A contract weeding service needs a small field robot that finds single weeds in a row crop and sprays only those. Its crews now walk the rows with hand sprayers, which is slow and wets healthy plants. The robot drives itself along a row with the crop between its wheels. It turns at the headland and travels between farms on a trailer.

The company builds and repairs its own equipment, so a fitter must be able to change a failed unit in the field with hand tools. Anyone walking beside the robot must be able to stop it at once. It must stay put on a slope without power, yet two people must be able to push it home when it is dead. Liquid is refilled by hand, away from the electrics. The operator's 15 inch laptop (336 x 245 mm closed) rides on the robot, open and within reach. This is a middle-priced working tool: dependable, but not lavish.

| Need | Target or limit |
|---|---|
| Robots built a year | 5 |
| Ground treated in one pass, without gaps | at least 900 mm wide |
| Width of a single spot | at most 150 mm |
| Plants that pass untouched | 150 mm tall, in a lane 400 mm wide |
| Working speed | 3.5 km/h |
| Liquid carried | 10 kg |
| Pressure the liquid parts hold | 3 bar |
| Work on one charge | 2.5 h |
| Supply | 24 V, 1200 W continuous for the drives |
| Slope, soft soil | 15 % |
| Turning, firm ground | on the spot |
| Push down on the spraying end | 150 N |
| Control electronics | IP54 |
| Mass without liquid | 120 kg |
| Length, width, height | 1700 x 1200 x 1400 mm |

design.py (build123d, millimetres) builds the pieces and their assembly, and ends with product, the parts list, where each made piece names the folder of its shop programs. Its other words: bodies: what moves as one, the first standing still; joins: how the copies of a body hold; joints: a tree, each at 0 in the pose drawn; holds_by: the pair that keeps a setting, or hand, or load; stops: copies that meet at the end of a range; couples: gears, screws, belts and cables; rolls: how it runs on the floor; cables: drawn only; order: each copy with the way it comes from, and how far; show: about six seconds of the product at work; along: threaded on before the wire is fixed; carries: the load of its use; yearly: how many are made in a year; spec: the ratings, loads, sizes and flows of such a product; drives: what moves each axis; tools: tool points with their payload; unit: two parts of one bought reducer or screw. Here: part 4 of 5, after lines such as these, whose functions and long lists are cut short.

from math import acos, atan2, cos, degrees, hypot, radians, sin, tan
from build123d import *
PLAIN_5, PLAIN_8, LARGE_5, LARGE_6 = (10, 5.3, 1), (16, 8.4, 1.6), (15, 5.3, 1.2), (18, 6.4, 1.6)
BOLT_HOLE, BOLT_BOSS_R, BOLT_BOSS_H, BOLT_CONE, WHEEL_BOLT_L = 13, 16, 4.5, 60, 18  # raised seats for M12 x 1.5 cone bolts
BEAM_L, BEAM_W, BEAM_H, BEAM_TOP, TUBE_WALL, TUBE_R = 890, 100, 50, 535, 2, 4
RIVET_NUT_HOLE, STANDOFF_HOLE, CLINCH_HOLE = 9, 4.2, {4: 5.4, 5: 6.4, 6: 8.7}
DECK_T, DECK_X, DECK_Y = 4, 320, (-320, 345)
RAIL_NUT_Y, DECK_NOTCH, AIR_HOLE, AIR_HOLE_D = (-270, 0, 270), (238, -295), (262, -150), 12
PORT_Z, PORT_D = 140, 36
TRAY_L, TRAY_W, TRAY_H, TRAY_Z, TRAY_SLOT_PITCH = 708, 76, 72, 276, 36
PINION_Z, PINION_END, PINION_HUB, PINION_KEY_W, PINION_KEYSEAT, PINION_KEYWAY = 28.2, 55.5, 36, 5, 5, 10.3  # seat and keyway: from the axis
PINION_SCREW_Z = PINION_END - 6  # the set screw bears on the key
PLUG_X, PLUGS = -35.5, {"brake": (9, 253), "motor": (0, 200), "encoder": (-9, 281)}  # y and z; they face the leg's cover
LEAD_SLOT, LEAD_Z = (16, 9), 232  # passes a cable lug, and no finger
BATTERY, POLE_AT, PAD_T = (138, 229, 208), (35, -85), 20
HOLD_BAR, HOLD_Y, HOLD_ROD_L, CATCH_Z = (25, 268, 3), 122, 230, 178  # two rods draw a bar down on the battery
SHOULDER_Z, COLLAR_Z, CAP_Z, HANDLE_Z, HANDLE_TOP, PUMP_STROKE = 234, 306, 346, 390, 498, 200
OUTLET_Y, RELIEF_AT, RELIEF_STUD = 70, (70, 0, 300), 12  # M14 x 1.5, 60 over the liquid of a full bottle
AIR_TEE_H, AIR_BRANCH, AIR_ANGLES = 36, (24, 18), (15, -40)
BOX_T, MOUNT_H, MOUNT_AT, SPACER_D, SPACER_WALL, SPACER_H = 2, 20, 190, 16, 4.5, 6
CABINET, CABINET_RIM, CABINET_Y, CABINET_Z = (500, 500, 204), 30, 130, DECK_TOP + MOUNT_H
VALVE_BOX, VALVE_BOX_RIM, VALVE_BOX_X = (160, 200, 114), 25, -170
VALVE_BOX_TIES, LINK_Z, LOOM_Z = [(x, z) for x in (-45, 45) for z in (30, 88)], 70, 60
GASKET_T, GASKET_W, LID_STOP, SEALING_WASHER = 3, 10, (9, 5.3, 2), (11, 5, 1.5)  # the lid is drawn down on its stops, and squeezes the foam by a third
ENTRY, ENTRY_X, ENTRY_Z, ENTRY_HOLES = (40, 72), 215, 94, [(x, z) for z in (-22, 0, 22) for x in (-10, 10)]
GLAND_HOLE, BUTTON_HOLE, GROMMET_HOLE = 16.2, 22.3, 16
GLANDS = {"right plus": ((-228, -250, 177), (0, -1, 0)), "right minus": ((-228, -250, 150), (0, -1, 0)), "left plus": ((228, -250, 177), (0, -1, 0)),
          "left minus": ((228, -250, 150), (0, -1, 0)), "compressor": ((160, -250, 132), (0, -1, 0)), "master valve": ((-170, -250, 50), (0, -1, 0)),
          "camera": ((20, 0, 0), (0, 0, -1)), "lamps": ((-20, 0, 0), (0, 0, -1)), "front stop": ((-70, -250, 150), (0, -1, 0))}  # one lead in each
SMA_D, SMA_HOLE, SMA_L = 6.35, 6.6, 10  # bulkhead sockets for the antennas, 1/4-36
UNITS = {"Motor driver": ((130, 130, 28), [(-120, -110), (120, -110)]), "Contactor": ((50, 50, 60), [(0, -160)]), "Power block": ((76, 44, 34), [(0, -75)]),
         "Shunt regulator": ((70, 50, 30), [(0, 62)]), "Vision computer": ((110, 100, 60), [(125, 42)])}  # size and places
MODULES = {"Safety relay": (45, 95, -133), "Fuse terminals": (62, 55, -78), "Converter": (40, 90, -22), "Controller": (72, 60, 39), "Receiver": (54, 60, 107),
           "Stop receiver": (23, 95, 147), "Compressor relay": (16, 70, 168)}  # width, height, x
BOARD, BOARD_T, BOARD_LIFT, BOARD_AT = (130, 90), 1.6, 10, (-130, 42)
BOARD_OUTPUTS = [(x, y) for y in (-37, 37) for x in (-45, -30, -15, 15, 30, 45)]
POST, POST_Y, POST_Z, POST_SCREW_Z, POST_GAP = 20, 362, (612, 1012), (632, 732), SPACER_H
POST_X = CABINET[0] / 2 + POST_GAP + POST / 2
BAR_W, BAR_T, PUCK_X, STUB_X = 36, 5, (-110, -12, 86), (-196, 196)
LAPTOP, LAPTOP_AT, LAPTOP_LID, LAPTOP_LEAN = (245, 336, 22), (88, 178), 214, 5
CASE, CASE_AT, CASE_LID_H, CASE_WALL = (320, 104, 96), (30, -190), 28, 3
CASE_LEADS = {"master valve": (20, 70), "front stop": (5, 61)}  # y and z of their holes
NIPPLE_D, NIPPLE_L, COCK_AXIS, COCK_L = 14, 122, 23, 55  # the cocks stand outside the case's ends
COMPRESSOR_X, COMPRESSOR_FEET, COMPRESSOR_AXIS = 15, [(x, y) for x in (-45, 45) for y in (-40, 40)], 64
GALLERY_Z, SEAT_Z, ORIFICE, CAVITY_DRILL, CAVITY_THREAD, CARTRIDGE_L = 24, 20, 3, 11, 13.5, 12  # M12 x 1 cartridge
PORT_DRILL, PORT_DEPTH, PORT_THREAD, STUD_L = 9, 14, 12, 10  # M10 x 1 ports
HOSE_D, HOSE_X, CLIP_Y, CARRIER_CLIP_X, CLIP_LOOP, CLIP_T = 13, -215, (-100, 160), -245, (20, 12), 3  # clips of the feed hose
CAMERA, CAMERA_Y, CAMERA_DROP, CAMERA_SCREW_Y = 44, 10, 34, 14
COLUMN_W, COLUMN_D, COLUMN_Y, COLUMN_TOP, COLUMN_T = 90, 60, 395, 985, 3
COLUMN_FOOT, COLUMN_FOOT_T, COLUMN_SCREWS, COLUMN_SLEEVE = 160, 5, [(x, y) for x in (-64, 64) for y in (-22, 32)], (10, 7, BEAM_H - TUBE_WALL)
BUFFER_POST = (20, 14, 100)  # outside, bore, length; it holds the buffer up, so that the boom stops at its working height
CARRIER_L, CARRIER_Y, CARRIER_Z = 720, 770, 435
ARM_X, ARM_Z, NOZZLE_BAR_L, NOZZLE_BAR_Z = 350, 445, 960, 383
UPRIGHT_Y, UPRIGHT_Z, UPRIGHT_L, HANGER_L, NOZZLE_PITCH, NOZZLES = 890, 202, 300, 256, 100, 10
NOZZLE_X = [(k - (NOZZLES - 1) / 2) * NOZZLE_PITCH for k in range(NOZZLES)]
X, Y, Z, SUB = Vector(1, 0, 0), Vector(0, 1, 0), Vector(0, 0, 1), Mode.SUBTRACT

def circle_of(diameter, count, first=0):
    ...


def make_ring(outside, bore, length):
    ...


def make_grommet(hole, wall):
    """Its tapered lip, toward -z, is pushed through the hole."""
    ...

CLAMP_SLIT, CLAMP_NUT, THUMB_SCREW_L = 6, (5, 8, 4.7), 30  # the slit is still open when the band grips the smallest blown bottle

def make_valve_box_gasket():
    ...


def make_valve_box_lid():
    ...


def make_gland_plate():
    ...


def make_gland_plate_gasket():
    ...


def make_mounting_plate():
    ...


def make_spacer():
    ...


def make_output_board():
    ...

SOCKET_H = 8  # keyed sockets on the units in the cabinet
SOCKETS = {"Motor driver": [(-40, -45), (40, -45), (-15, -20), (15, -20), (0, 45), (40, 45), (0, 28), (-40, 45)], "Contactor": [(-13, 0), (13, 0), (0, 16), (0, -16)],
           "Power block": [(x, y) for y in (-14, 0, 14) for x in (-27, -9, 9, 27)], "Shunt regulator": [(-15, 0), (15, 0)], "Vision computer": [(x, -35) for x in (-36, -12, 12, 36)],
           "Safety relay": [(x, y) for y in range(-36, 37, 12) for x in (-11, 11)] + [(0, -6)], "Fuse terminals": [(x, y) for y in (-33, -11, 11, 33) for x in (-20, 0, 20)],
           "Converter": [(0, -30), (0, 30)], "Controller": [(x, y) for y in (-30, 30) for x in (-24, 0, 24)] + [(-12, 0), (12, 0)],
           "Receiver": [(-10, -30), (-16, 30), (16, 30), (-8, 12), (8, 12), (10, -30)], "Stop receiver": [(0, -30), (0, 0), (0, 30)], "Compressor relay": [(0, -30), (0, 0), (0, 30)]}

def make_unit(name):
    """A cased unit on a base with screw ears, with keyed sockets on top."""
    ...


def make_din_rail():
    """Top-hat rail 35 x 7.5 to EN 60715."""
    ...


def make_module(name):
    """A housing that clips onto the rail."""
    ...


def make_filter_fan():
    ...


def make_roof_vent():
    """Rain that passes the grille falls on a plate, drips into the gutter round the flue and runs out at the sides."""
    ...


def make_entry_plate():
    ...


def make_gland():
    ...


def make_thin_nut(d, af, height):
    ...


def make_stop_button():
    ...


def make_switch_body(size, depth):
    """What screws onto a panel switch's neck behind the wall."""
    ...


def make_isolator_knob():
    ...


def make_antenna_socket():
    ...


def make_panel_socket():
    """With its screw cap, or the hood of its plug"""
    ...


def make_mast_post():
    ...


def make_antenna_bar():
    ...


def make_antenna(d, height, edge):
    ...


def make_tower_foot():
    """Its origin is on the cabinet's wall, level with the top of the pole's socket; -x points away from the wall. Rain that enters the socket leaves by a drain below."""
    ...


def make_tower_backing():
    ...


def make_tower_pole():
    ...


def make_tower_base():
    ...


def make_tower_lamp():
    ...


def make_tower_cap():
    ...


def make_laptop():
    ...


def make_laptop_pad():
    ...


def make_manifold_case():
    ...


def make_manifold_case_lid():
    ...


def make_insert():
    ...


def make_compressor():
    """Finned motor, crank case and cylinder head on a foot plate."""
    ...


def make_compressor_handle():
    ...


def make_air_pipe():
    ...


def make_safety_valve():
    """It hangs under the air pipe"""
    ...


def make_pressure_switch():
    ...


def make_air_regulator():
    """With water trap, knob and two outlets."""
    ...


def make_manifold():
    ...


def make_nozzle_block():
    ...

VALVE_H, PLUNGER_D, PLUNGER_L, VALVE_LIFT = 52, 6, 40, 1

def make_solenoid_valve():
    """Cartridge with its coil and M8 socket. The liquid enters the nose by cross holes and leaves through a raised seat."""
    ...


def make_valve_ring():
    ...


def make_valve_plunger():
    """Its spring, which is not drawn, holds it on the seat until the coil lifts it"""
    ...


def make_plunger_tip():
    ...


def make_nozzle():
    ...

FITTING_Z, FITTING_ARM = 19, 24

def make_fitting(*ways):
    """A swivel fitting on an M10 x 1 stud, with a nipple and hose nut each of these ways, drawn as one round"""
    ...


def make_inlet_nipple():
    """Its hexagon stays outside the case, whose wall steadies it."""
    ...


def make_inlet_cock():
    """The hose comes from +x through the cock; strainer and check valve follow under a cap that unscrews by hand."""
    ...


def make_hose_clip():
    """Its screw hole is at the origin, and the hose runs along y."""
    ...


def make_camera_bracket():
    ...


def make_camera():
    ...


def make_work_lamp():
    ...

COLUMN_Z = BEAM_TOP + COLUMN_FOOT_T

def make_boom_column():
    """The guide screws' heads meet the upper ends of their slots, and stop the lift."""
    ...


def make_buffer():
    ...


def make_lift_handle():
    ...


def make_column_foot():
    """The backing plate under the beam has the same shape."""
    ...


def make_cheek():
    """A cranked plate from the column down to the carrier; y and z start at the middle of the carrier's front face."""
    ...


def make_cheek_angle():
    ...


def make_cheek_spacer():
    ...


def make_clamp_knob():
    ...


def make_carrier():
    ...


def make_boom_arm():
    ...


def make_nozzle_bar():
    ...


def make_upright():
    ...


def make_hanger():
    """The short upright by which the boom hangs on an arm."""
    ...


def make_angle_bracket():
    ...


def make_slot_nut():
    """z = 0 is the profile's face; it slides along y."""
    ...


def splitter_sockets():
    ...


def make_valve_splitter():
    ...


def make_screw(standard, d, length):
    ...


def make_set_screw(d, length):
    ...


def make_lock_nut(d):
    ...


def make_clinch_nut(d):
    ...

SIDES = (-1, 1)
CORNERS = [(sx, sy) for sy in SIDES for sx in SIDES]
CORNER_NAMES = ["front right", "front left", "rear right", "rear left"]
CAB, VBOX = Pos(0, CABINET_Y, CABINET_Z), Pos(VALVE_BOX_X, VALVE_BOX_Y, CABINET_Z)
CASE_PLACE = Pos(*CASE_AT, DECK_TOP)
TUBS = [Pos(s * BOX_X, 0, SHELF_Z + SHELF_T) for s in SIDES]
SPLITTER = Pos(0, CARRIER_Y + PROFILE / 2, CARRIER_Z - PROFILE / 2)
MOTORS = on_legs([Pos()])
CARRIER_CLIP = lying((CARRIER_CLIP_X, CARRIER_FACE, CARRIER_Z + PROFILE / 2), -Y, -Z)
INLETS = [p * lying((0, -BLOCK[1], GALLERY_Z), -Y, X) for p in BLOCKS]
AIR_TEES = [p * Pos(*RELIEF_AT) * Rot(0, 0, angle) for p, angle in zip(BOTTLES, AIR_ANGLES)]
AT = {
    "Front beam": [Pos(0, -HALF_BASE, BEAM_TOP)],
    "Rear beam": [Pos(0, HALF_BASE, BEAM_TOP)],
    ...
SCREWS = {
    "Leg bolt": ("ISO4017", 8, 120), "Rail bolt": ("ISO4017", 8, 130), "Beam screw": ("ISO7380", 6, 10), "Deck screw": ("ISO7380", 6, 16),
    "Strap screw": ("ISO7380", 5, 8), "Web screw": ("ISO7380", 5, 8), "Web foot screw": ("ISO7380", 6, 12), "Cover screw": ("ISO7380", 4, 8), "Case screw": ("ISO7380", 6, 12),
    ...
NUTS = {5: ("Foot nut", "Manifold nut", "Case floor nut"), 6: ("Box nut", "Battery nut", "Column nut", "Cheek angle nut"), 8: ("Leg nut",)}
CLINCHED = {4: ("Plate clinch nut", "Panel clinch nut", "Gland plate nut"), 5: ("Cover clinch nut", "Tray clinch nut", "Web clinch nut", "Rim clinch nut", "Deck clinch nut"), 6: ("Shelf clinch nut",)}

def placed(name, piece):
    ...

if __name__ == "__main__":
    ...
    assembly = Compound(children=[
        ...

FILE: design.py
        *placed("Valve box gasket", make_valve_box_gasket()),  # Valve box gasket
        *placed("Valve box lid", make_valve_box_lid()),  # Valve box lid
        *placed("Rim clinch nut", make_clinch_nut(5)),  # Rim clinch nut
        *placed("Lid stop", make_ring(*LID_STOP)),  # Lid stop
        *placed("Sealing washer", make_ring(*SEALING_WASHER)),  # Sealing washer
        *placed("Lid screw", make_screw(*SCREWS["Lid screw"])),  # Lid screw
        *placed("Box spacer", make_spacer()),  # Box spacer
        *placed("Box washer", make_ring(*LARGE_6)),  # Box washer
        *placed("Box screw", make_screw(*SCREWS["Box screw"])),  # Box screw
        *placed("Box nut", make_lock_nut(6)),  # Box nut
        *placed("Wall bush", make_grommet(GROMMET_HOLE, SPACER_H + 2 * BOX_T)),  # Wall bush
        *placed("Deck grommet", make_grommet(AIR_HOLE_D, DECK_T)),  # Deck grommet
        *placed("Gland plate gasket", make_gland_plate_gasket()),  # Gland plate gasket
        *placed("Gland plate", make_gland_plate()),  # Gland plate
        *placed("Gland plate screw", make_screw(*SCREWS["Gland plate screw"])),  # Gland plate screw
        *placed("Gland plate nut", make_clinch_nut(4)),  # Gland plate nut
        *placed("Gland", make_gland()),  # Gland
        *placed("Gland nut", make_thin_nut(16, 22, 5)),  # Gland nut
        *placed("Entry plate", make_entry_plate()),  # Entry plate
        *placed("Filter fan", make_filter_fan()),  # Filter fan
        *placed("Outlet filter", make_roof_vent()),  # Outlet filter
        *placed("Stop button", make_stop_button()),  # Stop button
        *placed("Stop contact block", make_switch_body(34, 36)),  # Stop contact block
        *placed("Isolator knob", make_isolator_knob()),  # Isolator knob
        *placed("Isolator", make_switch_body(46, 36)),  # Isolator
        *placed("Charge socket", make_panel_socket()),  # Charge socket
        *placed("Charge socket nut", make_thin_nut(22, 27, 5)),  # Charge socket nut
        *placed("Data socket", make_panel_socket()),  # Data socket
        *placed("Data socket nut", make_thin_nut(22, 27, 5)),  # Data socket nut
        *placed("Antenna socket", make_antenna_socket()),  # Antenna socket
        *placed("Antenna socket nut", make_thin_nut(SMA_D, 8, 2)),  # Antenna socket nut
        *placed("Plate spacer", make_spacer()),  # Plate spacer
        *placed("Mounting plate", make_mounting_plate()),  # Mounting plate
        *placed("Plate screw", make_screw(*SCREWS["Plate screw"])),  # Plate screw
        *placed("Motor driver", make_unit("Motor driver")),  # Motor driver
        *placed("Contactor", make_unit("Contactor")),  # Contactor
        *placed("Power block", make_unit("Power block")),  # Power block
        *placed("Shunt regulator", make_unit("Shunt regulator")),  # Shunt regulator
        *placed("Vision computer", make_unit("Vision computer")),  # Vision computer
        *placed("Panel clinch nut", make_clinch_nut(4)),  # Panel clinch nut
        *placed("Unit screw", make_screw(*SCREWS["Unit screw"])),  # Unit screw
        *placed("DIN rail", make_din_rail()),  # DIN rail

        *placed("Rail screw", make_screw(*SCREWS["Rail screw"])),  # Rail screw
        *placed("Safety relay", make_module("Safety relay")),  # Safety relay
        *placed("Fuse terminals", make_module("Fuse terminals")),  # Fuse terminals
        *placed("Converter", make_module("Converter")),  # Converter
        *placed("Controller", make_module("Controller")),  # Controller
        *placed("Receiver", make_module("Receiver")),  # Receiver
        *placed("Stop receiver", make_module("Stop receiver")),  # Stop receiver
        *placed("Compressor relay", make_module("Compressor relay")),  # Compressor relay
        *placed("Standoff", make_ring(STANDOFF_HOLE, 3, BOARD_LIFT)),  # Standoff
        *placed("Output board", make_output_board()),  # Output board
        *placed("Board screw", make_screw(*SCREWS["Board screw"])),  # Board screw
        *placed("Mast post", make_mast_post()),  # Mast post
        *placed("Post spacer", make_spacer()),  # Post spacer
        *placed("Post washer", make_ring(*LARGE_6)),  # Post washer
        *placed("Post screw", make_screw(*SCREWS["Post screw"])),  # Post screw
        *placed("Antenna bar", make_antenna_bar()),  # Antenna bar
        *placed("Bar screw", make_screw(*SCREWS["Bar screw"])),  # Bar screw
        *placed("Puck antenna", make_antenna(66, 18, 12)),  # Puck antenna
        *placed("Stub antenna", make_antenna(23, 56, 3)),  # Stub antenna
        *placed("Antenna nut", make_thin_nut(12, 17, 5)),  # Antenna nut
        *placed("Tower foot", make_tower_foot()),  # Tower foot
        *placed("Tower backing", make_tower_backing()),  # Tower backing
        *placed("Foot washer", make_ring(*PLAIN_5)),  # Foot washer
        *placed("Foot screw", make_screw(*SCREWS["Foot screw"])),  # Foot screw
        *placed("Foot nut", make_lock_nut(5)),  # Foot nut
        *placed("Tower pole", make_tower_pole()),  # Tower pole
        *placed("Pole screw", make_screw(*SCREWS["Pole screw"])),  # Pole screw
        *placed("Tower set screw", make_set_screw(5, 8)),  # Tower set screw
        *placed("Tower base", make_tower_base()),  # Tower base
        *placed("Green lamp", make_tower_lamp()),  # Green lamp
        *placed("Amber lamp", make_tower_lamp()),  # Amber lamp
        *placed("Red lamp", make_tower_lamp()),  # Red lamp
        *placed("Tower cap", make_tower_cap()),  # Tower cap
        *placed("Laptop pad", make_laptop_pad()),  # Laptop pad
        *placed("Laptop", make_laptop()),  # Laptop
        *placed("Manifold case", make_manifold_case()),  # Manifold case
        *placed("Case floor washer", make_ring(*LARGE_5)),  # Case floor washer
        *placed("Case floor screw", make_screw(*SCREWS["Case floor screw"])),  # Case floor screw
        *placed("Case floor nut", make_lock_nut(5)),  # Case floor nut
        *placed("Manifold case lid", make_manifold_case_lid()),  # Manifold case lid
        *placed("Case insert", make_insert()),  # Case insert
        *placed("Case lid washer", make_ring(*PLAIN_5)),  # Case lid washer
        *placed("Case lid screw", make_screw(*SCREWS["Case lid screw"])),  # Case lid screw
        *placed("Manifold", make_manifold()),  # Manifold
        *placed("Manifold screw", make_screw(*SCREWS["Manifold screw"])),  # Manifold screw
        *placed("Manifold nut", make_lock_nut(5)),  # Manifold nut
        *placed("Inlet nipple", make_inlet_nipple()),  # Inlet nipple
        *placed("Inlet cock", make_inlet_cock()),  # Inlet cock
        *placed("Compressor", make_compressor()),  # Compressor
        *placed("Compressor handle", make_compressor_handle()),  # Compressor handle
        *placed("Air pipe", make_air_pipe()),  # Air pipe
        *placed("Pressure switch", make_pressure_switch()),  # Pressure switch
        *placed("Air regulator", make_air_regulator()),  # Air regulator
        *placed("Safety valve", make_safety_valve()),  # Safety valve
        *placed("Compressor washer", make_ring(*LARGE_5)),  # Compressor washer
        *placed("Compressor screw", make_screw(*SCREWS["Compressor screw"])),  # Compressor screw
        *placed("Camera bracket", make_camera_bracket()),  # Camera bracket
        *placed("Camera", make_camera()),  # Camera
        *placed("Camera screw", make_screw(*SCREWS["Camera screw"])),  # Camera screw
        *placed("Work lamp", make_work_lamp()),  # Work lamp
        *placed("Hose clip", make_hose_clip()),  # Hose clip
        *placed("Under-deck screw", make_screw(*SCREWS["Under-deck screw"])),  # Under-deck screw
        *placed("Column foot", make_column_foot()),  # Column foot
        *placed("Column backing", make_column_foot()),  # Column backing
        *placed("Boom column", make_boom_column()),  # Boom column
        *placed("Buffer post", make_ring(*BUFFER_POST)),  # Buffer post
        *placed("Boom buffer", make_buffer()),  # Boom buffer
        *placed("Column sleeve", make_ring(*COLUMN_SLEEVE)),  # Column sleeve
        *placed("Column bolt", make_screw(*SCREWS["Column bolt"])),  # Column bolt
        *placed("Column nut", make_lock_nut(6)),  # Column nut
        *placed("Cheek", make_cheek()),  # Cheek
        *placed("Cheek angle", make_cheek_angle()),  # Cheek angle
        *placed("Cheek angle screw", make_screw(*SCREWS["Cheek angle screw"])),  # Cheek angle screw
        *placed("Cheek angle nut", make_lock_nut(6)),  # Cheek angle nut
        *placed("Cheek spacer", make_cheek_spacer()),  # Cheek spacer
        *placed("Cheek screw", make_screw(*SCREWS["Cheek screw"])),  # Cheek screw
        *placed("Guide screw", make_screw(*SCREWS["Guide screw"])),  # Guide screw
        *placed("Clamp knob", make_clamp_knob()),  # Clamp knob
        *placed("Carrier", make_carrier()),  # Carrier
        *placed("Carrier screw", make_screw(*SCREWS["Carrier screw"])),  # Carrier screw
        *placed("Clip screw", make_screw(*SCREWS["Clip screw"])),  # Clip screw
        *placed("Carrier slot nut", make_slot_nut()),  # Carrier slot nut
        *placed("Lift handle", make_lift_handle()),  # Lift handle
        *placed("Valve splitter", make_valve_splitter()),  # Valve splitter
        *placed("Boom arm", make_boom_arm()),  # Boom arm
        *placed("Arm washer", make_ring(*LARGE_5)),  # Arm washer
        *placed("Arm screw", make_screw(*SCREWS["Arm screw"])),  # Arm screw
        *placed("Nozzle bar", make_nozzle_bar()),  # Nozzle bar
        *placed("Upright", make_upright()),  # Upright
        *placed("Hanger", make_hanger()),  # Hanger
        *placed("Angle bracket", make_angle_bracket()),  # Angle bracket
        *placed("Upright screw", make_screw(*SCREWS["Upright screw"])),  # Upright screw
        *placed("Nozzle bar screw", make_screw(*SCREWS["Nozzle bar screw"])),  # Nozzle bar screw
        *placed("Upright slot nut", make_slot_nut()),  # Upright slot nut
        *placed("Bar slot nut", make_slot_nut()),  # Bar slot nut
        *placed("Nozzle block", make_nozzle_block()),  # Nozzle block
        *placed("Block washer", make_ring(*LARGE_5)),  # Block washer
        *placed("Block screw", make_screw(*SCREWS["Block screw"])),  # Block screw
        *placed("Nozzle valve", make_solenoid_valve()),  # Nozzle valve
        *placed("Nozzle plunger", make_valve_plunger()),  # Nozzle plunger
        *placed("Master valve", make_solenoid_valve()),  # Master valve
        *placed("Master plunger", make_valve_plunger()),  # Master plunger
        *placed("Valve ring", make_valve_ring()),  # Valve ring
        *placed("Plunger tip", make_plunger_tip()),  # Plunger tip
        *placed("Nozzle", make_nozzle()),  # Nozzle
        *placed("Feed tee", make_fitting(X, Z)),  # Feed tee
        *placed("Hose tee", make_fitting(X, -X)),  # Hose tee
        *placed("Hose elbow", make_fitting(X)),  # Hose elbow
    ])


# ======== Pieces

STAINLESS, ALLOY, SHEET_ALLOY, PROFILE_ALLOY = "stainless steel 304", "aluminium 6061-T6", "aluminium 5052-H32", "aluminium 6063-T6"
BLACK, GREY, WHITE, TURQUOISE, RUBBER = "#1d1e21 plastic", "#4b4f54 plastic", "#f2f3f1 paint", "#12b8d4 plastic", "black rubber"


def made(material, finish=None, folder=None):
    return {"material": material, "finish": finish or material, "folder": folder}


def bought(name, finish, material, grams, *threads, **more):
    return {"bought": name, "finish": finish, "material": material, "grams": grams, **({"threads": list(threads)} if threads else {}), **more}


def thread(male, d, pitch, start, way, length):
    return {"male": male, "d": d, "pitch": pitch, "from": list(start), "to": list(Vector(start) + way * length)}


def standard(name):
    return {"bought": name, "finish": STAINLESS}


GEARMOTOR = ("planetary gearbox motor, brushless 24 V 250 W 3000 rpm, 40:1, 16 mm shaft in heavy-duty taper roller bearings for 2800 N radial, "
             "1 Nm spring brake with hand release, 1024 line encoder, IP65")
SPRAYER = "pressure sprayer bottle 5 litres, 3 bar, with hand pump and relief valve"
AIR_SET = "oil-free air compressor 24 V 60 W IP54 with non-return valve and unloader, pressure switch 1.8 to 2.2 bar, safety valve 3 bar and regulator 2.5 bar"
TOWER = "signal tower 38 mm, LED 24 V 2 W, green, amber and red"
WHEEL = "steel wheel 8 inch, 4 x 100 with cone seats, complete with tractor tyre 3.50-8 and inner tube"
STUD = thread(True, 10, 1, (0, 0, 0), -Z, STUD_L)
FITTING = "fitting M10x1 with captive FKM ring, and hose nuts for hose 6 x 13"
SOLENOID = "cartridge solenoid valve M12x1, normally closed, 24 V 4 W, 10 ms, with its own seat and FKM seals"
PLUNGER = bought(SOLENOID, STAINLESS, "stainless steel 430", 8)
VALVE = bought(SOLENOID, "#222b38 plastic", "stainless steel 316", 89, thread(True, 12, 1, (0, 0, 0), -Z, CARTRIDGE_L))
SLOT_NUT = bought("slot nut M5 for slot 6", "zinc steel", "mild steel S235", 3, thread(False, 5, 0.8, (0, 0, -0.6), -Z, 4.6))
RIVET_NUT = bought("blind rivet nut M6, reduced head", STAINLESS, STAINLESS, 3, thread(False, 6, 1, (0, 0, 0), -Z, 12))
ANTENNA_STUD = thread(True, 12, 1, (0, 0, 0), -Z, 12)
RELIEF_THREAD = thread(True, 14, 1.5, (0, 0, 0), -Z, RELIEF_STUD)
NECK, SOCKET_THREAD = thread(True, 22, 1.5, (0, 0, 0), -Z, 14), thread(False, 22, 1.5, (0, 0, 0), Z, 16)

PIECES = {
    **{name: made(STAINLESS) for name in ("Front beam", "Rear beam", "Crush sleeve", "Side rail", "Rail flange", "Tray strap", "Leg plate", "Ported leg plate", "Leg web", "Leg cover",
                                          "Hub cap", "Battery shelf", "Battery bar", "Column foot", "Column sleeve", "Boom column", "Buffer post", "Seal sleeve", "Gear spacer")},
    **{name: made(ALLOY, "aluminium") for name in ("Gear case", "Bearing cap", "Seal cap", "Mast post", "Cheek", "Cheek spacer", "Column backing", "Tower backing")},
    **{name: made(ALLOY, "aluminium", "spacer") for name in ("Box spacer", "Plate spacer", "Post spacer")},
    **{name: made(SHEET_ALLOY, "aluminium") for name in ("Deck", "Cable tray", "Camera bracket")},
    **{name: made(SHEET_ALLOY, WHITE) for name in ("Cabinet", "Cabinet rim", "Cabinet lid", "Valve box", "Valve box rim", "Valve box lid", "Gland plate")},
    **{name: made(PROFILE_ALLOY, "aluminium") for name in ("Carrier", "Boom arm", "Nozzle bar", "Upright", "Hanger", "Cheek angle")},
    **{name: made("foam", RUBBER) for name in ("Cabinet gasket", "Valve box gasket", "Battery pad")},
    **{name: made("PA12", BLACK) for name in ("Bottle holder", "Tower foot")},
    **{name: made(ALLOY, "#1d1e21 anodised aluminium") for name in ("Manifold", "Nozzle block")},
    "Gland plate gasket": made("rubber EPDM", RUBBER),
    "Wheel shaft": made("steel C45"),
    "Hub": made("steel C45", "zinc steel"),
    "Mounting plate": made("galvanised steel DX51D", "zinc steel"),
    "Antenna bar": made(SHEET_ALLOY, "#4a505a paint"),
    "Tower pole": made(PROFILE_ALLOY, "black paint"),
    "Output board": made("FR4", "green plastic"),
    **{name: standard(f"{kind} M{d}x{length}") for name, (kind, d, length) in SCREWS.items()},
    **{name: standard(f"ISO7040 M{d}") for d, names in NUTS.items() for name in names},
    **{name: standard(f"CLINCH M{d}") for d, names in CLINCHED.items() for name in names},  # of the hardened grade that cuts into stainless sheet
    **{name: standard("ISO7089 M5") for name in ("Clamp washer", "Foot washer", "Case lid washer")},
    "Clamp nut": standard("ISO4032 M5"), "Case insert": {"bought": "INSERT M5x10", "finish": "brass"}, "Boom buffer": {"bought": "FOOT 20x22", "finish": RUBBER},
    "Leg washer": standard("ISO7089 M8"), "Battery rod": standard(f"ROD M6x{HOLD_ROD_L}"), "Standoff": standard("STANDOFF M3x10"),
    "Pinion set screw": standard("ISO4026 M5x8"), "Tower set screw": standard("ISO4026 M5x8"),
    **{name: {"bought": "BEARING 6004"} for name in ("Inboard inner ring", "Inboard outer ring")},
    **{name: {"bought": "BEARING 6205"} for name in ("Outboard inner ring", "Outboard outer ring")},
    **{name: RIVET_NUT for name in ("Beam rivet nut", "Rail rivet nut")},
    **{name: SLOT_NUT for name in ("Carrier slot nut", "Upright slot nut", "Bar slot nut")},
    **{name: bought("large washer ISO 7093 M6", STAINLESS, STAINLESS, 3) for name in ("Holder washer", "Shelf washer", "Box washer", "Post washer")},
    **{name: bought("large washer ISO 7093 M5", STAINLESS, STAINLESS, 1.5) for name in ("Case floor washer", "Compressor washer", "Arm washer", "Block washer")},
    "Lock washer": bought("serrated lock washer DIN 6798 A M8", STAINLESS, STAINLESS, 0.8),
    "Bearing shim": bought("shim ring DIN 988 30 x 42 x 0.5", "steel", "spring steel", 2.6),
    "Mesh shim": bought("shim ring DIN 988 16 x 22 x 0.5", "steel", "spring steel", 0.7),
    "Lid stop": bought("spacer ring 9 x 5.3 x 2", STAINLESS, STAINLESS, 0.7),
    "Sealing washer": bought("bonded sealing washer M5, stainless and EPDM", STAINLESS, STAINLESS, 0.6),
    "Hose clip": bought("P-clip 13 mm", BLACK, "PA6", 2),
    "Laptop pad": bought("pair of hook-and-loop pads 40 x 40, self-adhesive", BLACK, "PA6", 2),
    "Beam cap": bought("ribbed tube plug 100 x 50", BLACK, "LDPE", 30),
    "Leg grommet": bought("rubber grommet 36", RUBBER, "rubber EPDM", 4),
    "Wall bush": bought("rubber grommet 16 for a wall of 10", RUBBER, "rubber EPDM", 2),
    "Deck grommet": bought("rubber grommet 12", RUBBER, "rubber EPDM", 1),
    "Shaft seal": bought("lip seal 32 x 47 x 7", RUBBER, "rubber NBR", 9),
    "Gear key": bought("parallel key DIN 6885 B 8 x 7 x 18", "steel", "steel C45", 8),
    "Hub key": bought("parallel key DIN 6885 B 8 x 7 x 22", "steel", "steel C45", 10),
    "Pinion key": bought("parallel key DIN 6885 B 5 x 5 x 25", "steel", "steel C45", 5),
    "Bevel gear": bought("bevel gear module 2.5, 30 teeth, hardened, bore 25 H7 with keyway", "blackened steel", "case-hardening steel 16MnCr5", 315),
    "Bevel pinion": bought("bevel gear module 2.5, 20 teeth, hardened, bore 16 H7 with keyway", "blackened steel", "case-hardening steel 16MnCr5", 215,
                           thread(False, 5, 0.8, (PINION_HUB / 2, 0, PINION_SCREW_Z), -X, PINION_HUB / 2 - PINION_KEYWAY)),
    "Gearhead": bought(GEARMOTOR, "blackened steel", "steel C45", 780),
    "Gearhead output": bought(GEARMOTOR, "steel", "alloy steel 42CrMo4", 440),
    "Output cone": bought(GEARMOTOR, "steel", "bearing steel 100Cr6", 60),
    "Output cup": bought(GEARMOTOR, "steel", "bearing steel 100Cr6", 55),
    "Motor stator": bought(GEARMOTOR, "black paint", ALLOY, 1000),
    "Motor rotor": bought(GEARMOTOR, "steel", "steel C45", 420),
    "Brake": bought(GEARMOTOR, "zinc steel", "mild steel S235", 330),
    "Brake lever": bought(GEARMOTOR, "zinc steel", "mild steel S235", 26),
    "Encoder": bought(GEARMOTOR, BLACK, "PA6-GF30", 50),
    "Wheel rim": bought(WHEEL, "#d3d9e2 paint", "steel DC01", 1500),
    "Tyre": bought(WHEEL, "#4a4b47 rubber", "rubber NR", 1800),
    "Inner tube": bought(WHEEL, RUBBER, "rubber", 260),
    "Wheel bolt": bought("wheel bolt M12x1.5 x 18, 60 degree cone, class 10.9", "zinc steel", "bolt steel 23MnB4", 43, thread(True, 12, 1.5, (0, 0, -1), -Z, WHEEL_BOLT_L)),
    "Battery tub": bought("battery box, group 22, drilled", BLACK, "PP", 560),
    "Battery lid": bought("battery box lid, group 22", "#2c2e33 plastic", "PP", 340),
    "Battery": bought("sealed LiFePO4 battery 12.8 V 50 Ah IP65 with 150 A protection board, thermistor, 125 A terminal fuse and boots", GREY, "ABS V0", 6000),
    **{name: bought(SPRAYER, GREY, "HDPE", 620, thread(True, 84, 4, (0, 0, CAP_Z), Z, 24), thread(False, 10, 1, (0, OUTLET_Y, CAP_Z), -Z, 14),
                    thread(False, 14, 1.5, RELIEF_AT, -Z, RELIEF_STUD)) for name in ("Right tank", "Left tank")},
    "Tank band": bought(SPRAYER, "#44484b plastic", "PP", 90),
    "Tank collar": bought(SPRAYER, TURQUOISE, "PP", 60),
    "Pump barrel": bought(SPRAYER, BLACK, "PP", 210, thread(False, 84, 4, (0, 0, CAP_Z), Z, 24)),
    "Pump handle": bought(SPRAYER, BLACK, "PP", 130),
    "Handle grip": bought(SPRAYER, TURQUOISE, "TPE", 20),
    "Outlet nut": bought(SPRAYER, "#a8442f plastic", "PP", 20, thread(True, 10, 1, (0, 0, 0), -Z, 14)),
    "Relief valve": bought(SPRAYER, "#3c55b0 plastic", "acetal (POM)", 8, RELIEF_THREAD),
    "Air fitting": bought("swivel run tee M14x1.5, outside and inside, with sealing rings, and a push-in branch for 6 mm tube with check valve", "#39476b plastic", "acetal (POM)", 14,
                          RELIEF_THREAD, thread(False, 14, 1.5, (0, 0, AIR_TEE_H), -Z, RELIEF_STUD + 1)),
    "Clamp screw": bought("knurled thumb screw M5 x 30, head 20", BLACK, STAINLESS, 9, thread(True, 5, 0.8, (0, 0, 0), -Z, THUMB_SCREW_L)),
    "Rubber mount": bought("vibration mount 30 x 20, M6 inside at both ends", RUBBER, "steel DC01", 35, thread(False, 6, 1, (0, 0, 0), Z, 8), thread(False, 6, 1, (0, 0, MOUNT_H), -Z, 8)),
    "Gland": bought("cable gland M16x1.5 IP68 with sealing insert", GREY, "PA6", 8, thread(True, 16, 1.5, (0, 0, 0), -Z, 8)),
    "Gland nut": bought("gland lock nut M16x1.5", GREY, "PA6", 2, thread(False, 16, 1.5, (0, 0, 0), Z, 5)),
    "Entry plate": bought("press-in cable entry plate, six grommets with strain relief, IP65", GREY, "TPE", 35),
    "Filter fan": bought("filter fan 24 V 3 W, 116 mm, IP54", "#e9eae6 plastic", "ABS V0", 210),
    "Outlet filter": bought("roof vent 116 mm with filter and rain labyrinth, IP54", "#dedfdc plastic", "ABS V0", 110),
    "Stop button": bought("emergency stop mushroom button 22 mm", "red plastic", "PA6 V0", 35, NECK),
    "Stop contact block": bought("contact block, two normally closed switch contacts 24 V 6 A", BLACK, "PA6 V0", 30, SOCKET_THREAD),
    "Isolator knob": bought("isolator knob with 22 mm neck", "#d5d8dc plastic", "PA6 V0", 25, NECK),
    "Isolator": bought("battery isolator switch 48 V 150 A", GREY, "PBT-GF30 V0", 130, SOCKET_THREAD),
    "Charge socket": bought("panel socket 22 mm, two poles 20 A, with cap, IP67", BLACK, "PA6 V0", 30, NECK),
    "Data socket": bought("RJ45 feed-through panel socket 22 mm, IP67", BLACK, "PA6 V0", 25, NECK),
    **{name: bought("panel nut M22x1.5", BLACK, "PA6 V0", 3, thread(False, 22, 1.5, (0, 0, 0), Z, 5)) for name in ("Charge socket nut", "Data socket nut")},
    "Antenna socket": bought("SMA bulkhead socket with O-ring, IP67", "brass", "brass C360", 6, thread(True, SMA_D, 0.7, (0, 0, 0), -Z, SMA_L)),
    "Antenna socket nut": bought("SMA panel nut 1/4-36", "brass", "brass C360", 0.5, thread(False, SMA_D, 0.7, (0, 0, 0), Z, 2)),
    "Motor driver": bought("dual brushless motor driver 24 V 2 x 30 A, CAN, with encoder inputs and safe torque off", "#30343c paint", ALLOY, 450),
    "Contactor": bought("main contactor 24 V 150 A with precharge resistor and mirror contact", BLACK, "PBT-GF30 V0", 260),
    "Power block": bought("power distribution terminal block 125 A with series link", "#b9bcbf plastic", "PA6 V0", 140),
    "Shunt regulator": bought("shunt regulator 30 V with braking resistor", "#c9a23a paint", ALLOY, 150),
    "Vision computer": bought("embedded vision computer 12 V 25 W", "aluminium", ALLOY, 650),
    "DIN rail": bought("top-hat rail 35 x 7.5, 390 long", "zinc steel", "steel DC01", 128),
    "Safety relay": bought("safety relay 24 V, two channels, feedback loop, three contacts of 6 A, 4 A inductive DC", "yellow plastic", "PA6 V0", 260),
    "Stop receiver": bought("radio emergency stop receiver 24 V 2 W, two channels, opens when the signal is lost", "yellow plastic", "PA6 V0", 150),
    "Compressor relay": bought("power relay 24 V, contact 16 A for DC motors, on a rail socket", "#b9bcbf plastic", "PA6 V0", 60),
    "Fuse terminals": bought("fuse terminal block, ten ways, 2 A to 20 A", "#b9bcbf plastic", "PA6 V0", 150),
    "Converter": bought("DC converter 24 V to 12 V 60 W", "#9ea3a8 plastic", "PC V0", 230),
    "Controller": bought("real-time controller 24 V 3 W with CAN, RS-485, Ethernet and lamp outputs", "#2f6f4f plastic", "PC V0", 170),
    "Receiver": bought("satellite, inertial and gamepad radio receiver 24 V 3 W", "#35507a plastic", "PC V0", 160),
    "Puck antenna": bought("puck antenna, M12 stud", "#39404c plastic", "ASA", 70, ANTENNA_STUD),
    "Stub antenna": bought("helical satellite antenna, M12 stud", BLACK, "ASA", 25, ANTENNA_STUD),
    "Antenna nut": bought("panel nut M12x1", STAINLESS, STAINLESS, 5, thread(False, 12, 1, (0, 0, 0), Z, 5)),
    "Tower base": bought(TOWER, BLACK, "PC", 45), "Tower cap": bought(TOWER, BLACK, "PC", 6),
    "Green lamp": bought(TOWER, "#10a85c plastic", "PC", 22), "Amber lamp": bought(TOWER, "#f56a14 plastic", "PC", 22), "Red lamp": bought(TOWER, "#d81e36 plastic", "PC", 22),
    "Laptop": bought("laptop 15 inch, on its own battery", "#34363a plastic", "PC-ABS", 2200),
    "Manifold case": bought("enclosure 320 x 104 x 96, drilled", BLACK, "ASA", 420),
    "Manifold case lid": bought("enclosure lid 326 x 110, drilled", "#3a3d44 plastic", "ASA", 260),
    "Inlet nipple": bought("extension nipple M10x1, 122 long, with sealing ring", STAINLESS, "stainless steel 316", 105, STUD, thread(False, 10, 1, (0, 0, NIPPLE_L), -Z, PORT_THREAD)),
    "Inlet cock": bought("swivel angle cock M10x1 with sealing ring, strainer, check valve and hose nut", "#d8c23a plastic", "PP", 40, STUD),
    "Compressor": bought(AIR_SET, "aluminium", "aluminium A380", 1700, thread(False, 10, 1, (90, -16, COMPRESSOR_AXIS + 22), -X, 8),
                         *[thread(False, 5, 0.8, (x, y, 0), Z, 8) for x, y in COMPRESSOR_FEET]),
    "Compressor handle": bought(AIR_SET, BLACK, "PA6", 90),
    "Air pipe": bought(AIR_SET, "brass", "brass CW617N", 75,
                       *[thread(True, 10, 1, (x, -16, COMPRESSOR_AXIS + z), way, 7) for x, z, way in ((90, 22, -X), (208, 22, X), (160, 40, Z), (140, 12, -Z))]),
    "Safety valve": bought(AIR_SET, "brass", "brass CW617N", 22, thread(False, 10, 1, (0, 0, 0), -Z, 8)),
    "Pressure switch": bought(AIR_SET, BLACK, "PA6", 110, thread(False, 10, 1, (160, -16, COMPRESSOR_AXIS + 40), Z, 8)),
    "Air regulator": bought(AIR_SET, BLACK, "zinc", 160, thread(False, 10, 1, (-17, 0, 0), X, 8)),
    "Camera": bought("colour camera 12 V 3 W with 100 degree lens, IP67", BLACK, ALLOY, 220, *[thread(False, 5, 0.8, (s * CAMERA / 2, 0, 0), X * -s, 9) for s in SIDES]),
    "Work lamp": bought("LED light bar 24 V 6 W IP67", "aluminium", PROFILE_ALLOY, 190),
    "Clamp knob": bought("star knob 40 with stud M8 x 20", BLACK, STAINLESS, 35, thread(True, 8, 1.25, (0, 0, 0), -Z, 20)),
    "Angle bracket": bought("die-cast angle bracket 28 x 28 x 20 with locating tabs for slot 6", "aluminium", "aluminium A380", 12),
    "Lift handle": bought("bridge handle, holes 117 apart", BLACK, "PA6-GF30", 60),
    "Valve splitter": bought("junction box, ten M8 sockets, IP67", "#a9a79f plastic", "PBT-GF30", 170),
    "Nozzle valve": VALVE, "Master valve": VALVE, "Nozzle plunger": PLUNGER, "Master plunger": PLUNGER,
    "Valve ring": bought(SOLENOID, RUBBER, "rubber FKM", 0.1), "Plunger tip": bought(SOLENOID, RUBBER, "rubber FKM", 0.1),
    # The cones meet on the ground at the boom's zero, its lowest setting, so that each nozzle wets its own lane; a raised boom makes them overlap.
    "Nozzle": bought("full cone spray nozzle M10x1 with sealing ring, 30 degrees, 0.17 l/min at 1 bar", STAINLESS, "stainless steel 316", 12, STUD),
    "Feed tee": bought(f"swivel run tee {FITTING}", BLACK, "acetal (POM)", 14, STUD),
    "Hose tee": bought(f"swivel branch tee {FITTING}", BLACK, "acetal (POM)", 14, STUD),
    "Hose elbow": bought(f"swivel elbow {FITTING}", BLACK, "acetal (POM)", 11, STUD),
}
for name, piece in PIECES.items():
    if "folder" in piece:
        piece["folder"] = piece["folder"] or name.lower().replace(" ", "_")


# ======== Order of assembly

def copies(name, k=0, parts=1):
    """The k-th of so many equal parts of a piece's copies."""
    count = len(AT[name]) // parts
    return [f"{name}-{i + 1}" for i in range(k * count, (k + 1) * count)]


def one(name, k=0):
    return f"{name}-{k + 1}"


def place_of(copy):
    name, _, number = copy.rpartition("-")
    return AT[name][int(number) - 1]


def way_of(place, way):
    return [round(v, 4) + 0.0 for v in Plane(place).from_local_coords(way) - place.position]


def put(what, way=Z, travel=40):
    """Steps for copies that come from one way, given in each piece's own axes."""
    steps = {}
    for copy in copies(what) if isinstance(what, str) else what:
        steps.setdefault(tuple(way_of(place_of(copy), way)), []).append(copy)
    return [{"put": some, "from": list(towards), "travel": travel} for towards, some in steps.items()]


def put_inside(what, box, travel=20):
    """Steps for copies that are lowered into the middle of a box and brought to its wall."""
    steps = []
    for copy in copies(what) if isinstance(what, str) else what:
        clear = Vector(*way_of(place_of(copy), Z)) * travel
        rest = box.position + Z * 70 - place_of(copy).position - clear
        steps.append({"put": [copy], "path": [[round(v, 2) for v in move] for move in (clear, rest, Z * CABINET[2])]})
    return steps


def group(name, first, *steps):
    return [{"group": name, "steps": [{"put": first}, *[step for some in steps for step in some]]}]


def fit(name, way, travel):
    return [{"put": ["@" + name], "from": list(way), "travel": travel}]


GEARMOTOR_PARTS = ("Gearhead", "Gearhead output", "Output cone", "Output cup", "Motor stator", "Motor rotor", "Brake", "Brake lever", "Encoder")


def leg_steps(k):
    sx, sy = CORNERS[k]
    own, name, out = lambda *pieces: [c for p in pieces for c in copies(p, k, 4)], CORNER_NAMES[k], X * sx
    return [
        *group(f"{name} shaft", own("Wheel shaft"), put(own("Gear key"), X), put(own("Bevel gear"), Z, 90), put(own("Gear spacer"), Z, 70),
               put(own("Outboard inner ring", "Outboard outer ring"), Z, 70), put(own("Inboard inner ring", "Inboard outer ring"), -Z)),
        *group(f"{name} motor", own(*GEARMOTOR_PARTS), put(own("Mesh shim"), -Z), put(own("Pinion key"), X), put(own("Bevel pinion"), -Z), put(own("Pinion set screw"))),
        *group(f"{name} web", own("Leg web"), put(own("Web clinch nut"), Z, 10)),
        *group(f"{name} cover", own("Leg cover"), put(own("Cover clinch nut"), Z, 30)),
        *group(f"{name} plate", own("Leg plate"), put(own("Plate clinch nut")[:2])),
        *group(f"{name} ported plate", own("Ported leg plate"), put(own("Plate clinch nut")[2:]), put(own("Leg grommet"))),
        *group(f"{name} cap", own("Bearing cap"), put(own("Bearing shim"))),
        *group(f"{name} leg", own("Gear case"), fit(f"{name} shaft", -out, 150), fit(f"{name} cap", -out, 40), put(own("Bearing cap screw")), put(own("Seal cap"), Z, 50),
               put(own("Seal cap screw"), Z, 50), put(own("Seal sleeve"), Z, 50), put(own("Shaft seal"), Z, 50), put(own("Hub key"), X, 70), put(own("Hub")), put(own("Hub cap")),
               put(own("Hub cap screw")), put(own("Lock washer")), put(own("Shaft screw")), fit(f"{name} motor", Z, 60), put(own("Gearhead screw"), Z, 240),
               fit(f"{name} plate", Y * sy, 40), put(own("Case screw")[:4]), fit(f"{name} web", Z, 250), put(own("Web foot screw"), Z, 290), put(own("Web screw")[:2])),
    ]


def leg_nuts(numbers):
    return put([one("Leg washer", i) for i in numbers]) + put([one("Leg nut", i) for i in numbers])


def hang_leg(k):
    """The open leg is laid against the beam and the ported plate closes it, so the tube's own width needs to enter no fork."""
    (sx, sy), name = CORNERS[k], CORNER_NAMES[k]
    return [*fit(f"{name} leg", Y * sy, 120), *put([one("Leg bolt", k)], Z, 140), *fit(f"{name} ported plate", Y * -sy, 40), *leg_nuts([3 * k + 2]),
            *put(copies("Case screw", k, 4)[4:]), *put(copies("Web screw", k, 4)[2:]), *fit(f"{name} cover", X * -sx, 50), *put(copies("Cover screw", k, 4))]


def axle_steps(k, beam, *inserts):
    """A cross beam with its two legs, held by their outermost bolts. The sleeves are welded in before anything else is fitted."""
    return group(f"{('front', 'rear')[k]} axle", [one(beam)], put(copies("Crush sleeve", k, 2), Z, 110), *[put(name, Z, 60) for name in inserts], put(copies("Beam cap", k, 2)),
                 hang_leg(2 * k), hang_leg(2 * k + 1))


def rail_bolts(*legs):
    return put([bolt for k in legs for bolt in copies("Rail bolt", k, 4)], Z, 140) + leg_nuts([3 * k + i for k in legs for i in (0, 1)])


def wheel_steps(k):
    return [{"put": [one(name, k) for name in ("Wheel rim", "Tyre", "Inner tube")], "from": [CORNERS[k][0], 0, 0], "travel": 90}, *put(copies("Wheel bolt", k, 4), Z, 70)]


def sprayer(k):
    return [one(("Right tank", "Left tank")[k])] + [one(name, k) for name in ("Tank band", "Tank collar", "Pump barrel", "Pump handle", "Handle grip", "Outlet nut")]


UPRIGHTS = [one("Hanger", x > 0) if abs(x) == ARM_X else one("Upright", k - (x > -ARM_X) - (x > ARM_X)) for k, x in enumerate(NOZZLE_X)]
INLET_FITTINGS = [one("Feed tee"), *copies("Hose tee"), one("Hose elbow")]
VALVE_PARTS = [[one(f"{kind} valve", n), one(f"{kind} plunger", n), one("Plunger tip", k), one("Valve ring", k)]
               for k, (kind, n) in enumerate([("Nozzle", n) for n in range(NOZZLES)] + [("Master", 0)])]
TOWER_PARTS = [one(name) for name in ("Tower base", "Green lamp", "Amber lamp", "Red lamp", "Tower cap")]


def upright_steps(k):
    return [*group(f"upright {k + 1}", [UPRIGHTS[k]], [{"put": [one("Upright slot nut", k)], "from": [0, 0, 1], "travel": 140}], put([one("Angle bracket", k)], X),
                   put([one("Upright screw", k)]), put([one("Nozzle block", k)], -Y), put(copies("Block washer", k, NOZZLES)), put(copies("Block screw", k, NOZZLES)),
                   put(VALVE_PARTS[k], Z, 280), put([one("Nozzle", k)]), put([INLET_FITTINGS[k]]))]


ORDER = [
    *[step for k in range(4) for step in leg_steps(k)],
    *axle_steps(0, "Front beam", "Beam rivet nut", "Beam screw"), *axle_steps(1, "Rear beam", "Column sleeve"),
    *[step for k in (0, 1) for step in group(f"rail {k + 1}", [one("Side rail", k)], put(copies("Rail flange", k, 2)), put(copies("Rail rivet nut", k, 2)))],
    {"put": ["@front axle"]}, *fit("rail 1", Y, 40), *rail_bolts(0), *fit("rail 2", Y, 40), *rail_bolts(1), *fit("rear axle", Y, 60), *rail_bolts(2, 3),
    *[step for k, s in enumerate(SIDES) for step in group(f"tray {k + 1}", [one("Cable tray", k)], put(copies("Tray clinch nut", k, 2), Z, 20)) + fit(f"tray {k + 1}", X * -s, 100)],
    *put("Tray strap"), *put("Strap screw"),
    *[step for k in range(4) for step in wheel_steps(k)],
    *[step for k, s in enumerate(SIDES) for step in group(f"shelf {k + 1}", [one("Battery shelf", k)], put(copies("Shelf clinch nut", k, 2))) + fit(f"shelf {k + 1}", X * s, 60)],
    *put("Shelf washer", Z, 60), *put("Shelf screw", Z, 60),
    *group("deck", [one("Deck")], put("Deck clinch nut"), put("Deck grommet"), put("Rubber mount"), put("Mount screw"), put("Work lamp"), put("Camera bracket", Z, 60),
           put(copies("Hose clip")[:2]), put("Under-deck screw", Z, 60), put("Camera", Z, 70), put("Camera screw")),
    *fit("deck", Z, 120), *put("Deck screw"),
    *put("Battery tub", Z, 220), *put("Battery pad", Z, 220), *put("Battery rod", Z, 240), *put("Battery", Z, 230), *put("Battery bar"), *put("Battery nut"), *put("Battery lid", Z, 120),
    *group("manifold", [one("Manifold")], put(VALVE_PARTS[-1]), put([one("Hose elbow", 1)])), *group("manifold case", [one("Manifold case")], put("Case insert")),
    *fit("manifold case", Z, 120), *put("Case floor washer", Z, 120), *put("Case floor screw", Z, 120), *put("Case floor nut"),
    *put(copies("Stop button")[-1:]), *put_inside(copies("Stop contact block")[-1:], CASE_PLACE),
    *fit("manifold", Z, 140), *put("Manifold screw", Z, 120), *put("Manifold nut"), *put("Inlet nipple", Z, NIPPLE_L + 20), *put("Inlet cock"),
    *group("compressor", [one("Manifold case lid")], put([one(name) for name in ("Compressor", "Compressor handle", "Air pipe", "Pressure switch", "Safety valve", "Air regulator")]),
           put("Compressor washer"), put("Compressor screw")),
    *fit("compressor", Z, 60), *put("Case lid washer"), *put("Case lid screw"),
    *group("column", [one("Column foot")], put("Buffer post"), put("Boom column"), put("Boom buffer", -Z, COLUMN_TOP - COLUMN_Z)), *fit("column", Z, 40), *put("Column bolt", Z, 460), *put("Column backing", -Z), *put("Column nut"),
    *group("valve box rim", [one("Valve box rim")], put(copies("Rim clinch nut")[-2:])), *group("cabinet rim", [one("Cabinet rim")], put(copies("Rim clinch nut")[:-2])),
    *group("valve box", [one("Valve box")], put(copies("Standoff", 1, 2), -Z), put_inside("Gland plate nut", VBOX), fit("valve box rim", Z, 40), put("Gland plate gasket"), put("Gland plate"),
           put("Gland plate screw"), put(copies("Gland")[-1:]), put_inside(copies("Gland nut")[-1:], VBOX)),
    *group("tower", [one("Tower foot")], put("Tower pole", Z, 60), put("Pole screw"), put(TOWER_PARTS), put("Tower set screw")),
    *group("cabinet", [one("Cabinet")], fit("cabinet rim", Z, 40), put_inside([one("Gland")], CAB), put([one("Gland nut")]), put_inside("Tower backing", CAB, 30),
           put_inside(copies("Box washer", 0, 2), CAB), put_inside("Box screw", CAB, 30), put("Box spacer"), fit("valve box", Y, 40), put_inside(copies("Box washer", 1, 2), VBOX),
           put_inside("Box nut", VBOX), put_inside("Wall bush", CAB), put_inside("Post washer", CAB), put_inside("Post screw", CAB, 30), put("Post spacer"),
           *[[{"put": [one("Mast post", k)], "from": [s, 0, 0], "travel": 40}] for k, s in enumerate(SIDES)],
           fit("tower", -X, 40), put("Foot washer", Z, 70), put("Foot screw", Z, 70), put_inside("Foot nut", CAB),
           put(copies("Gland")[1:-1]), put_inside(copies("Gland nut")[1:-1], CAB), put("Entry plate"), put(copies("Stop button")[:-1]), put_inside(copies("Stop contact block")[:-1], CAB),
           put("Isolator knob"), put_inside("Isolator", CAB), *[put(name) + put_inside(f"{name} nut", CAB, 30) for name in ("Charge socket", "Data socket", "Antenna socket")],
           put("Filter fan", Z, 60)),
    *fit("cabinet", Z, 460),
    *group("mounting plate", [one("Mounting plate")], put("Panel clinch nut"), put(copies("Standoff", 0, 2), -Z), put([one("Output board")]), put(copies("Board screw", 0, 2)),
           *[put(name, Z, 80) for name in UNITS], put("Unit screw", Z, 80), put("DIN rail"), put("Rail screw"), *[put(name, Z, 110) for name in MODULES]),
    *put("Plate spacer", Z, 220), *fit("mounting plate", Z, 480), *put("Plate screw", Z, 220),
    *put([one("Output board", 1)], Z, 130), *put(copies("Board screw", 1, 2), Z, 130), *put("Lid stop"), *put("Valve box gasket"), *put("Valve box lid", -Z), *put("Cabinet gasket"),
    *group("cabinet lid", [one("Cabinet lid")], put("Outlet filter")), *fit("cabinet lid", Z, 400), *put("Sealing washer"), *put("Lid screw"),
    *group("antenna bar", [one("Antenna bar")], put("Puck antenna"), put("Stub antenna"), put("Antenna nut")), *fit("antenna bar", Z, 40), *put("Bar screw"),
    *[step for k in (0, 1) for step in group(f"holder {k + 1}", [one("Bottle holder", k)], put([one("Clamp nut", k)]), put([one("Clamp washer", k)]), put([one("Clamp screw", k)]))],
    *fit("holder 1", Z, 40), *fit("holder 2", Z, 40), *put("Holder washer", Z, 80), *put("Holder screw", Z, 80),
    *[step for k in (0, 1) for step in group(f"sprayer {k + 1}", sprayer(k), put([one("Air fitting", k)]), put([one("Relief valve", k)])) + fit(f"sprayer {k + 1}", Z, 80)],
    *[step for k in range(NOZZLES) for step in upright_steps(k)],
    *group("nozzle bar", [one("Nozzle bar")], [{"put": copies("Bar slot nut", k, 2), "from": [s, 0, 0], "travel": NOZZLE_BAR_L / 2} for k, s in enumerate(SIDES)],
           *[fit(f"upright {k + 1}", Y, 130) + put([one("Nozzle bar screw", k)]) for k in range(NOZZLES)],
           put("Boom arm", -Z), put(copies("Arm washer", 1, 2)), put(copies("Arm screw", 1, 2))),
    *group("carrier", [one("Carrier")], [{"put": copies("Carrier slot nut"), "from": [1, 0, 0], "travel": CARRIER_L}], put("Valve splitter", Y), put("Lift handle"),
           put(copies("Carrier screw")[4:]), put(copies("Hose clip")[2:]), put("Clip screw")),
    *[step for k in (0, 1) for step in group(f"cheek {k + 1}", [one("Cheek", k)], put([one("Cheek angle", k)], X), put(copies("Cheek angle screw", k, 2)), put(copies("Cheek angle nut", k, 2)))],
    *group("boom", ["@cheek 2"], put("Cheek spacer", -Z), put(copies("Cheek screw", 1, 2)), fit("cheek 1", -X, 40), put(copies("Cheek screw", 0, 2)), fit("carrier", Y, 40),
           put(copies("Carrier screw")[:4]), fit("nozzle bar", Y, 140), put(copies("Arm washer", 0, 2)), put(copies("Arm screw", 0, 2))),
    *fit("boom", Y, 220), *put("Guide screw", Z, 25), *put("Clamp knob"),
    *put("Laptop pad"), *put("Laptop", X, 260),
]


# ======== Cables and hoses; the ties that hold them to tray, rails, posts and profiles are not drawn

RED, PALE, BLUE, BROWN, LEAST_BEND = "#c8243a rubber", "#d9d2d8 rubber", "#2a7fd4 plastic", "#7a4a32 rubber", 3.3  # the least bend radius, in diameters


def run(body, d, corners, ease):
    """Points and directions along straight runs between corners; bends widen to `ease` diameters where there is room."""
    points = [Vector(c) for c in corners]
    ways = [(b - a).normalized() for a, b in zip(points, points[1:])]
    least = [0] + [LEAST_BEND * d * tan(radians(a.get_angle(b)) / 2) for a, b in zip(ways, ways[1:])] + [0]
    room = [(b - a).length / max(u + v, 0.001) for a, b, u, v in zip(points, points[1:], least, least[1:])]
    through = [(points[0], ways[0])]
    for k in range(1, len(ways)):
        reach = least[k] * min(room[k - 1], room[k], ease / LEAST_BEND)
        through += [(points[k] - ways[k - 1] * reach, ways[k - 1]), (points[k] + ways[k] * reach, ways[k])]
    through.append((points[-1], ways[-1]))
    through = [now for now, then in zip(through, through[1:]) if (now[0] - then[0]).length > 1] + through[-1:]
    return [[body, [round(v, 2) for v in point], [round(v, 4) for v in way]] for point, way in through]


def cable(d, finish, on_frame=(), on_boom=(), ease=LEAST_BEND):
    """What lies on both frame and boom hangs between them in a loop."""
    return {"d": d, "finish": finish, "through": [p for body, corners in (("frame", on_frame), ("boom", on_boom)) if corners for p in run(body, d, corners, ease)]}


def spot(place, *point):
    return (place * Pos(*point)).position


def cab(x, y, z):
    return spot(CAB, x, y, z)


def socket(name, k, copy=0):
    high = UNITS[name][0][2] if name in UNITS else MODULES[name][1]
    return spot(AT[name][copy], *SOCKETS[name][k], high + SOCKET_H)


def pad(point, board=0):
    return spot(AT["Output board"][board], *point, BOARD_T)


def down_to(end, z):
    """The last two corners of a cable that comes down onto a socket from a height over the cabinet's floor."""
    return [Vector(end.X, end.Y, CABINET_Z + z), end]


def bridge(d, finish, start, end, z):
    return cable(d, finish, down_to(start, z)[::-1] + down_to(end, z))

def gland(name, depth):
    """A point on a gland's axis, so far outside the wall."""
    point, way = GLANDS[name]
    return cab(*(Vector(point) + Vector(way) * depth))


def leg_cables(k):
    """Down the leg, round the motor to its port, along the tray, up past the side rail and through the entry plate."""
    (sx, sy), runs = CORNERS[k], []
    driver, entry_x, inward = int(sx > 0), sx * (ENTRY_X + 10 * sy), -sx * sy
    for n, (kind, d, row) in enumerate((("brake", 5, -22), ("motor", 8, 22), ("encoder", 5, 0))):
        (y, plug_z), lane, z = PLUGS[kind], -245 + 11 * n + 33 * (sy > 0), ENTRY_Z + row
        rise = y * inward  # the lead that starts nearest the port lies on top
        in_leg = [spot(MOTORS[k], *point) for point in ((PLUG_X, y, plug_z), (PLUG_X, y, PORT_Z + 32 + 2 * rise), (-28, 30 * inward, PORT_Z + 6 + 1.5 * rise),
                                                        (4, 56 * inward, PORT_Z + rise), (rise, 100 * inward, PORT_Z - 5))]
        x, side = in_leg[-1].X, sx * (DECK_X + 14)
        tray = [(x, 200, TRAY_Z + 7), (x, lane, TRAY_Z + 7)] if sy > 0 else [(x, lane, in_leg[-1].Z)]
        outside = [*in_leg, *tray, (side, lane, 440), (side, lane, CABINET_Z + z), (entry_x, lane, CABINET_Z + z)]
        inner = int(sx * sy > 0)
        inside = {"motor": [cab(entry_x, -215, z), *down_to(socket("Motor driver", inner, driver), z)],
                  "encoder": [cab(entry_x, -125 + 15 * sy, z), *down_to(socket("Motor driver", 2 + inner, driver), z)],
                  "brake": [cab(entry_x, -45 + 4 * sy, z), *down_to(pad(BOARD_OUTPUTS[(1, 4, 0, 5)[k]]), z + 26 * (sx > 0))]}
        runs.append(cable(d, PALE, outside + inside[kind], ease=3.5))
    return runs


def battery_cable(name, finish, side, pole, lanes, inside):
    start, entry = spot(TUBS[side], pole * POLE_AT[0], POLE_AT[1] - 12, LEAD_Z), gland(name, 0)
    return cable(8, finish, [start, (start.X, lanes[0], start.Z), ((start.X + entry.X) / 2 if side == 0 else start.X, lanes[1], entry.Z), (entry.X, lanes[1], entry.Z), gland(name, -36), *inside])


def antenna_cables(k):
    """Along the bar and down the left post to a socket in the rear wall, and on from there to its receiver; the outermost hangs in a loop."""
    start, (u, v), wall = spot(AT["Antenna nut"][k], 0, 0, 12 - BAR_T), circle_of(5.4, 5)[k], AT["Antenna socket"][k]
    z, y, end = POST_Z[1] - 22 + u, POST_Y + v, spot(wall, 0, 0, SMA_L)
    sag = [(start.X, POST_Y, z - 55), (start.X + 90, y, z - 55), (start.X + 130, y, z)] if start.X == STUB_X[0] else [(start.X, POST_Y, z)]
    return [cable(3, RUBBER, [start, *sag, (POST_X - 18 + u, y, z), (POST_X - 18 + u, y + 10, 860), (end.X, y + 72, 780), (end.X, y + 72, end.Z), end], ease=8),
            cable(3, RUBBER, [spot(wall, 0, 0, -SMA_L), spot(wall, 0, 0, -30), *down_to(socket("Receiver", k) if k else socket("Stop receiver", 2), end.Z - CABINET_Z - 6 * k)])]


def valve_cable(k):
    start, end = spot(SPLITTER, splitter_sockets()[k], 13, -28), spot(AT["Nozzle valve"][k], 0, 0, VALVE_H)
    return cable(4, RUBBER, on_boom=[start, start - Z * 20, (end.X, end.Y, start.Z - 20), end], ease=15)


def tank_hose(k):
    start, end = spot(AT["Outlet nut"][k], 0, 0, 13), spot(AT["Inlet cock"][k], COCK_L, 0, COCK_AXIS)
    return cable(HOSE_D, RUBBER, [start, start + Z * 44, (SIDES[k] * 225, -295, start.Z + 44), (end.X, -295, end.Z), end], ease=5)


def air_inlet(k, distance=0):
    return spot(AIR_TEES[k], AIR_BRANCH[0] + distance, 0, AIR_BRANCH[1])


def stop_lead(k, distance=0):
    return spot(AT["Stop contact block"][k], 0, 0, 36 + distance)


def case_lead(name, distance):
    """A point on the axis of a hole in the case's right end, so far outside it."""
    return spot(CASE_PLACE, -CASE[0] / 2 - distance, *CASE_LEADS[name])


ISOLATOR_BACK, LINK = -CABINET[0] / 2 + BOX_T + 36, (VALVE_BOX_X, 200, LINK_Z)
LOOM_END, LOOM_PLUG = spot(VBOX, 0, VALVE_BOX[1] / 2 - 14, LOOM_Z), spot(SPLITTER, -70, 11, 26)
FEED, FEED_END = spot(AT["Hose elbow"][1], FITTING_ARM, 0, FITTING_Z), spot(INLETS[0], 0, 0, FITTING_Z + FITTING_ARM)
LAMP_CABLE_Z, MASTER_PLUG, LAPTOP_PLUG = BEAM_TOP - 11, spot(AT["Master valve"][0], 0, 0, VALVE_H), spot(AT["Laptop"][0], 210, LAPTOP[1] / 2, 11)
CLIP = spot(CARRIER_CLIP, CLIP_LOOP[0], 0, CLIP_LOOP[1])
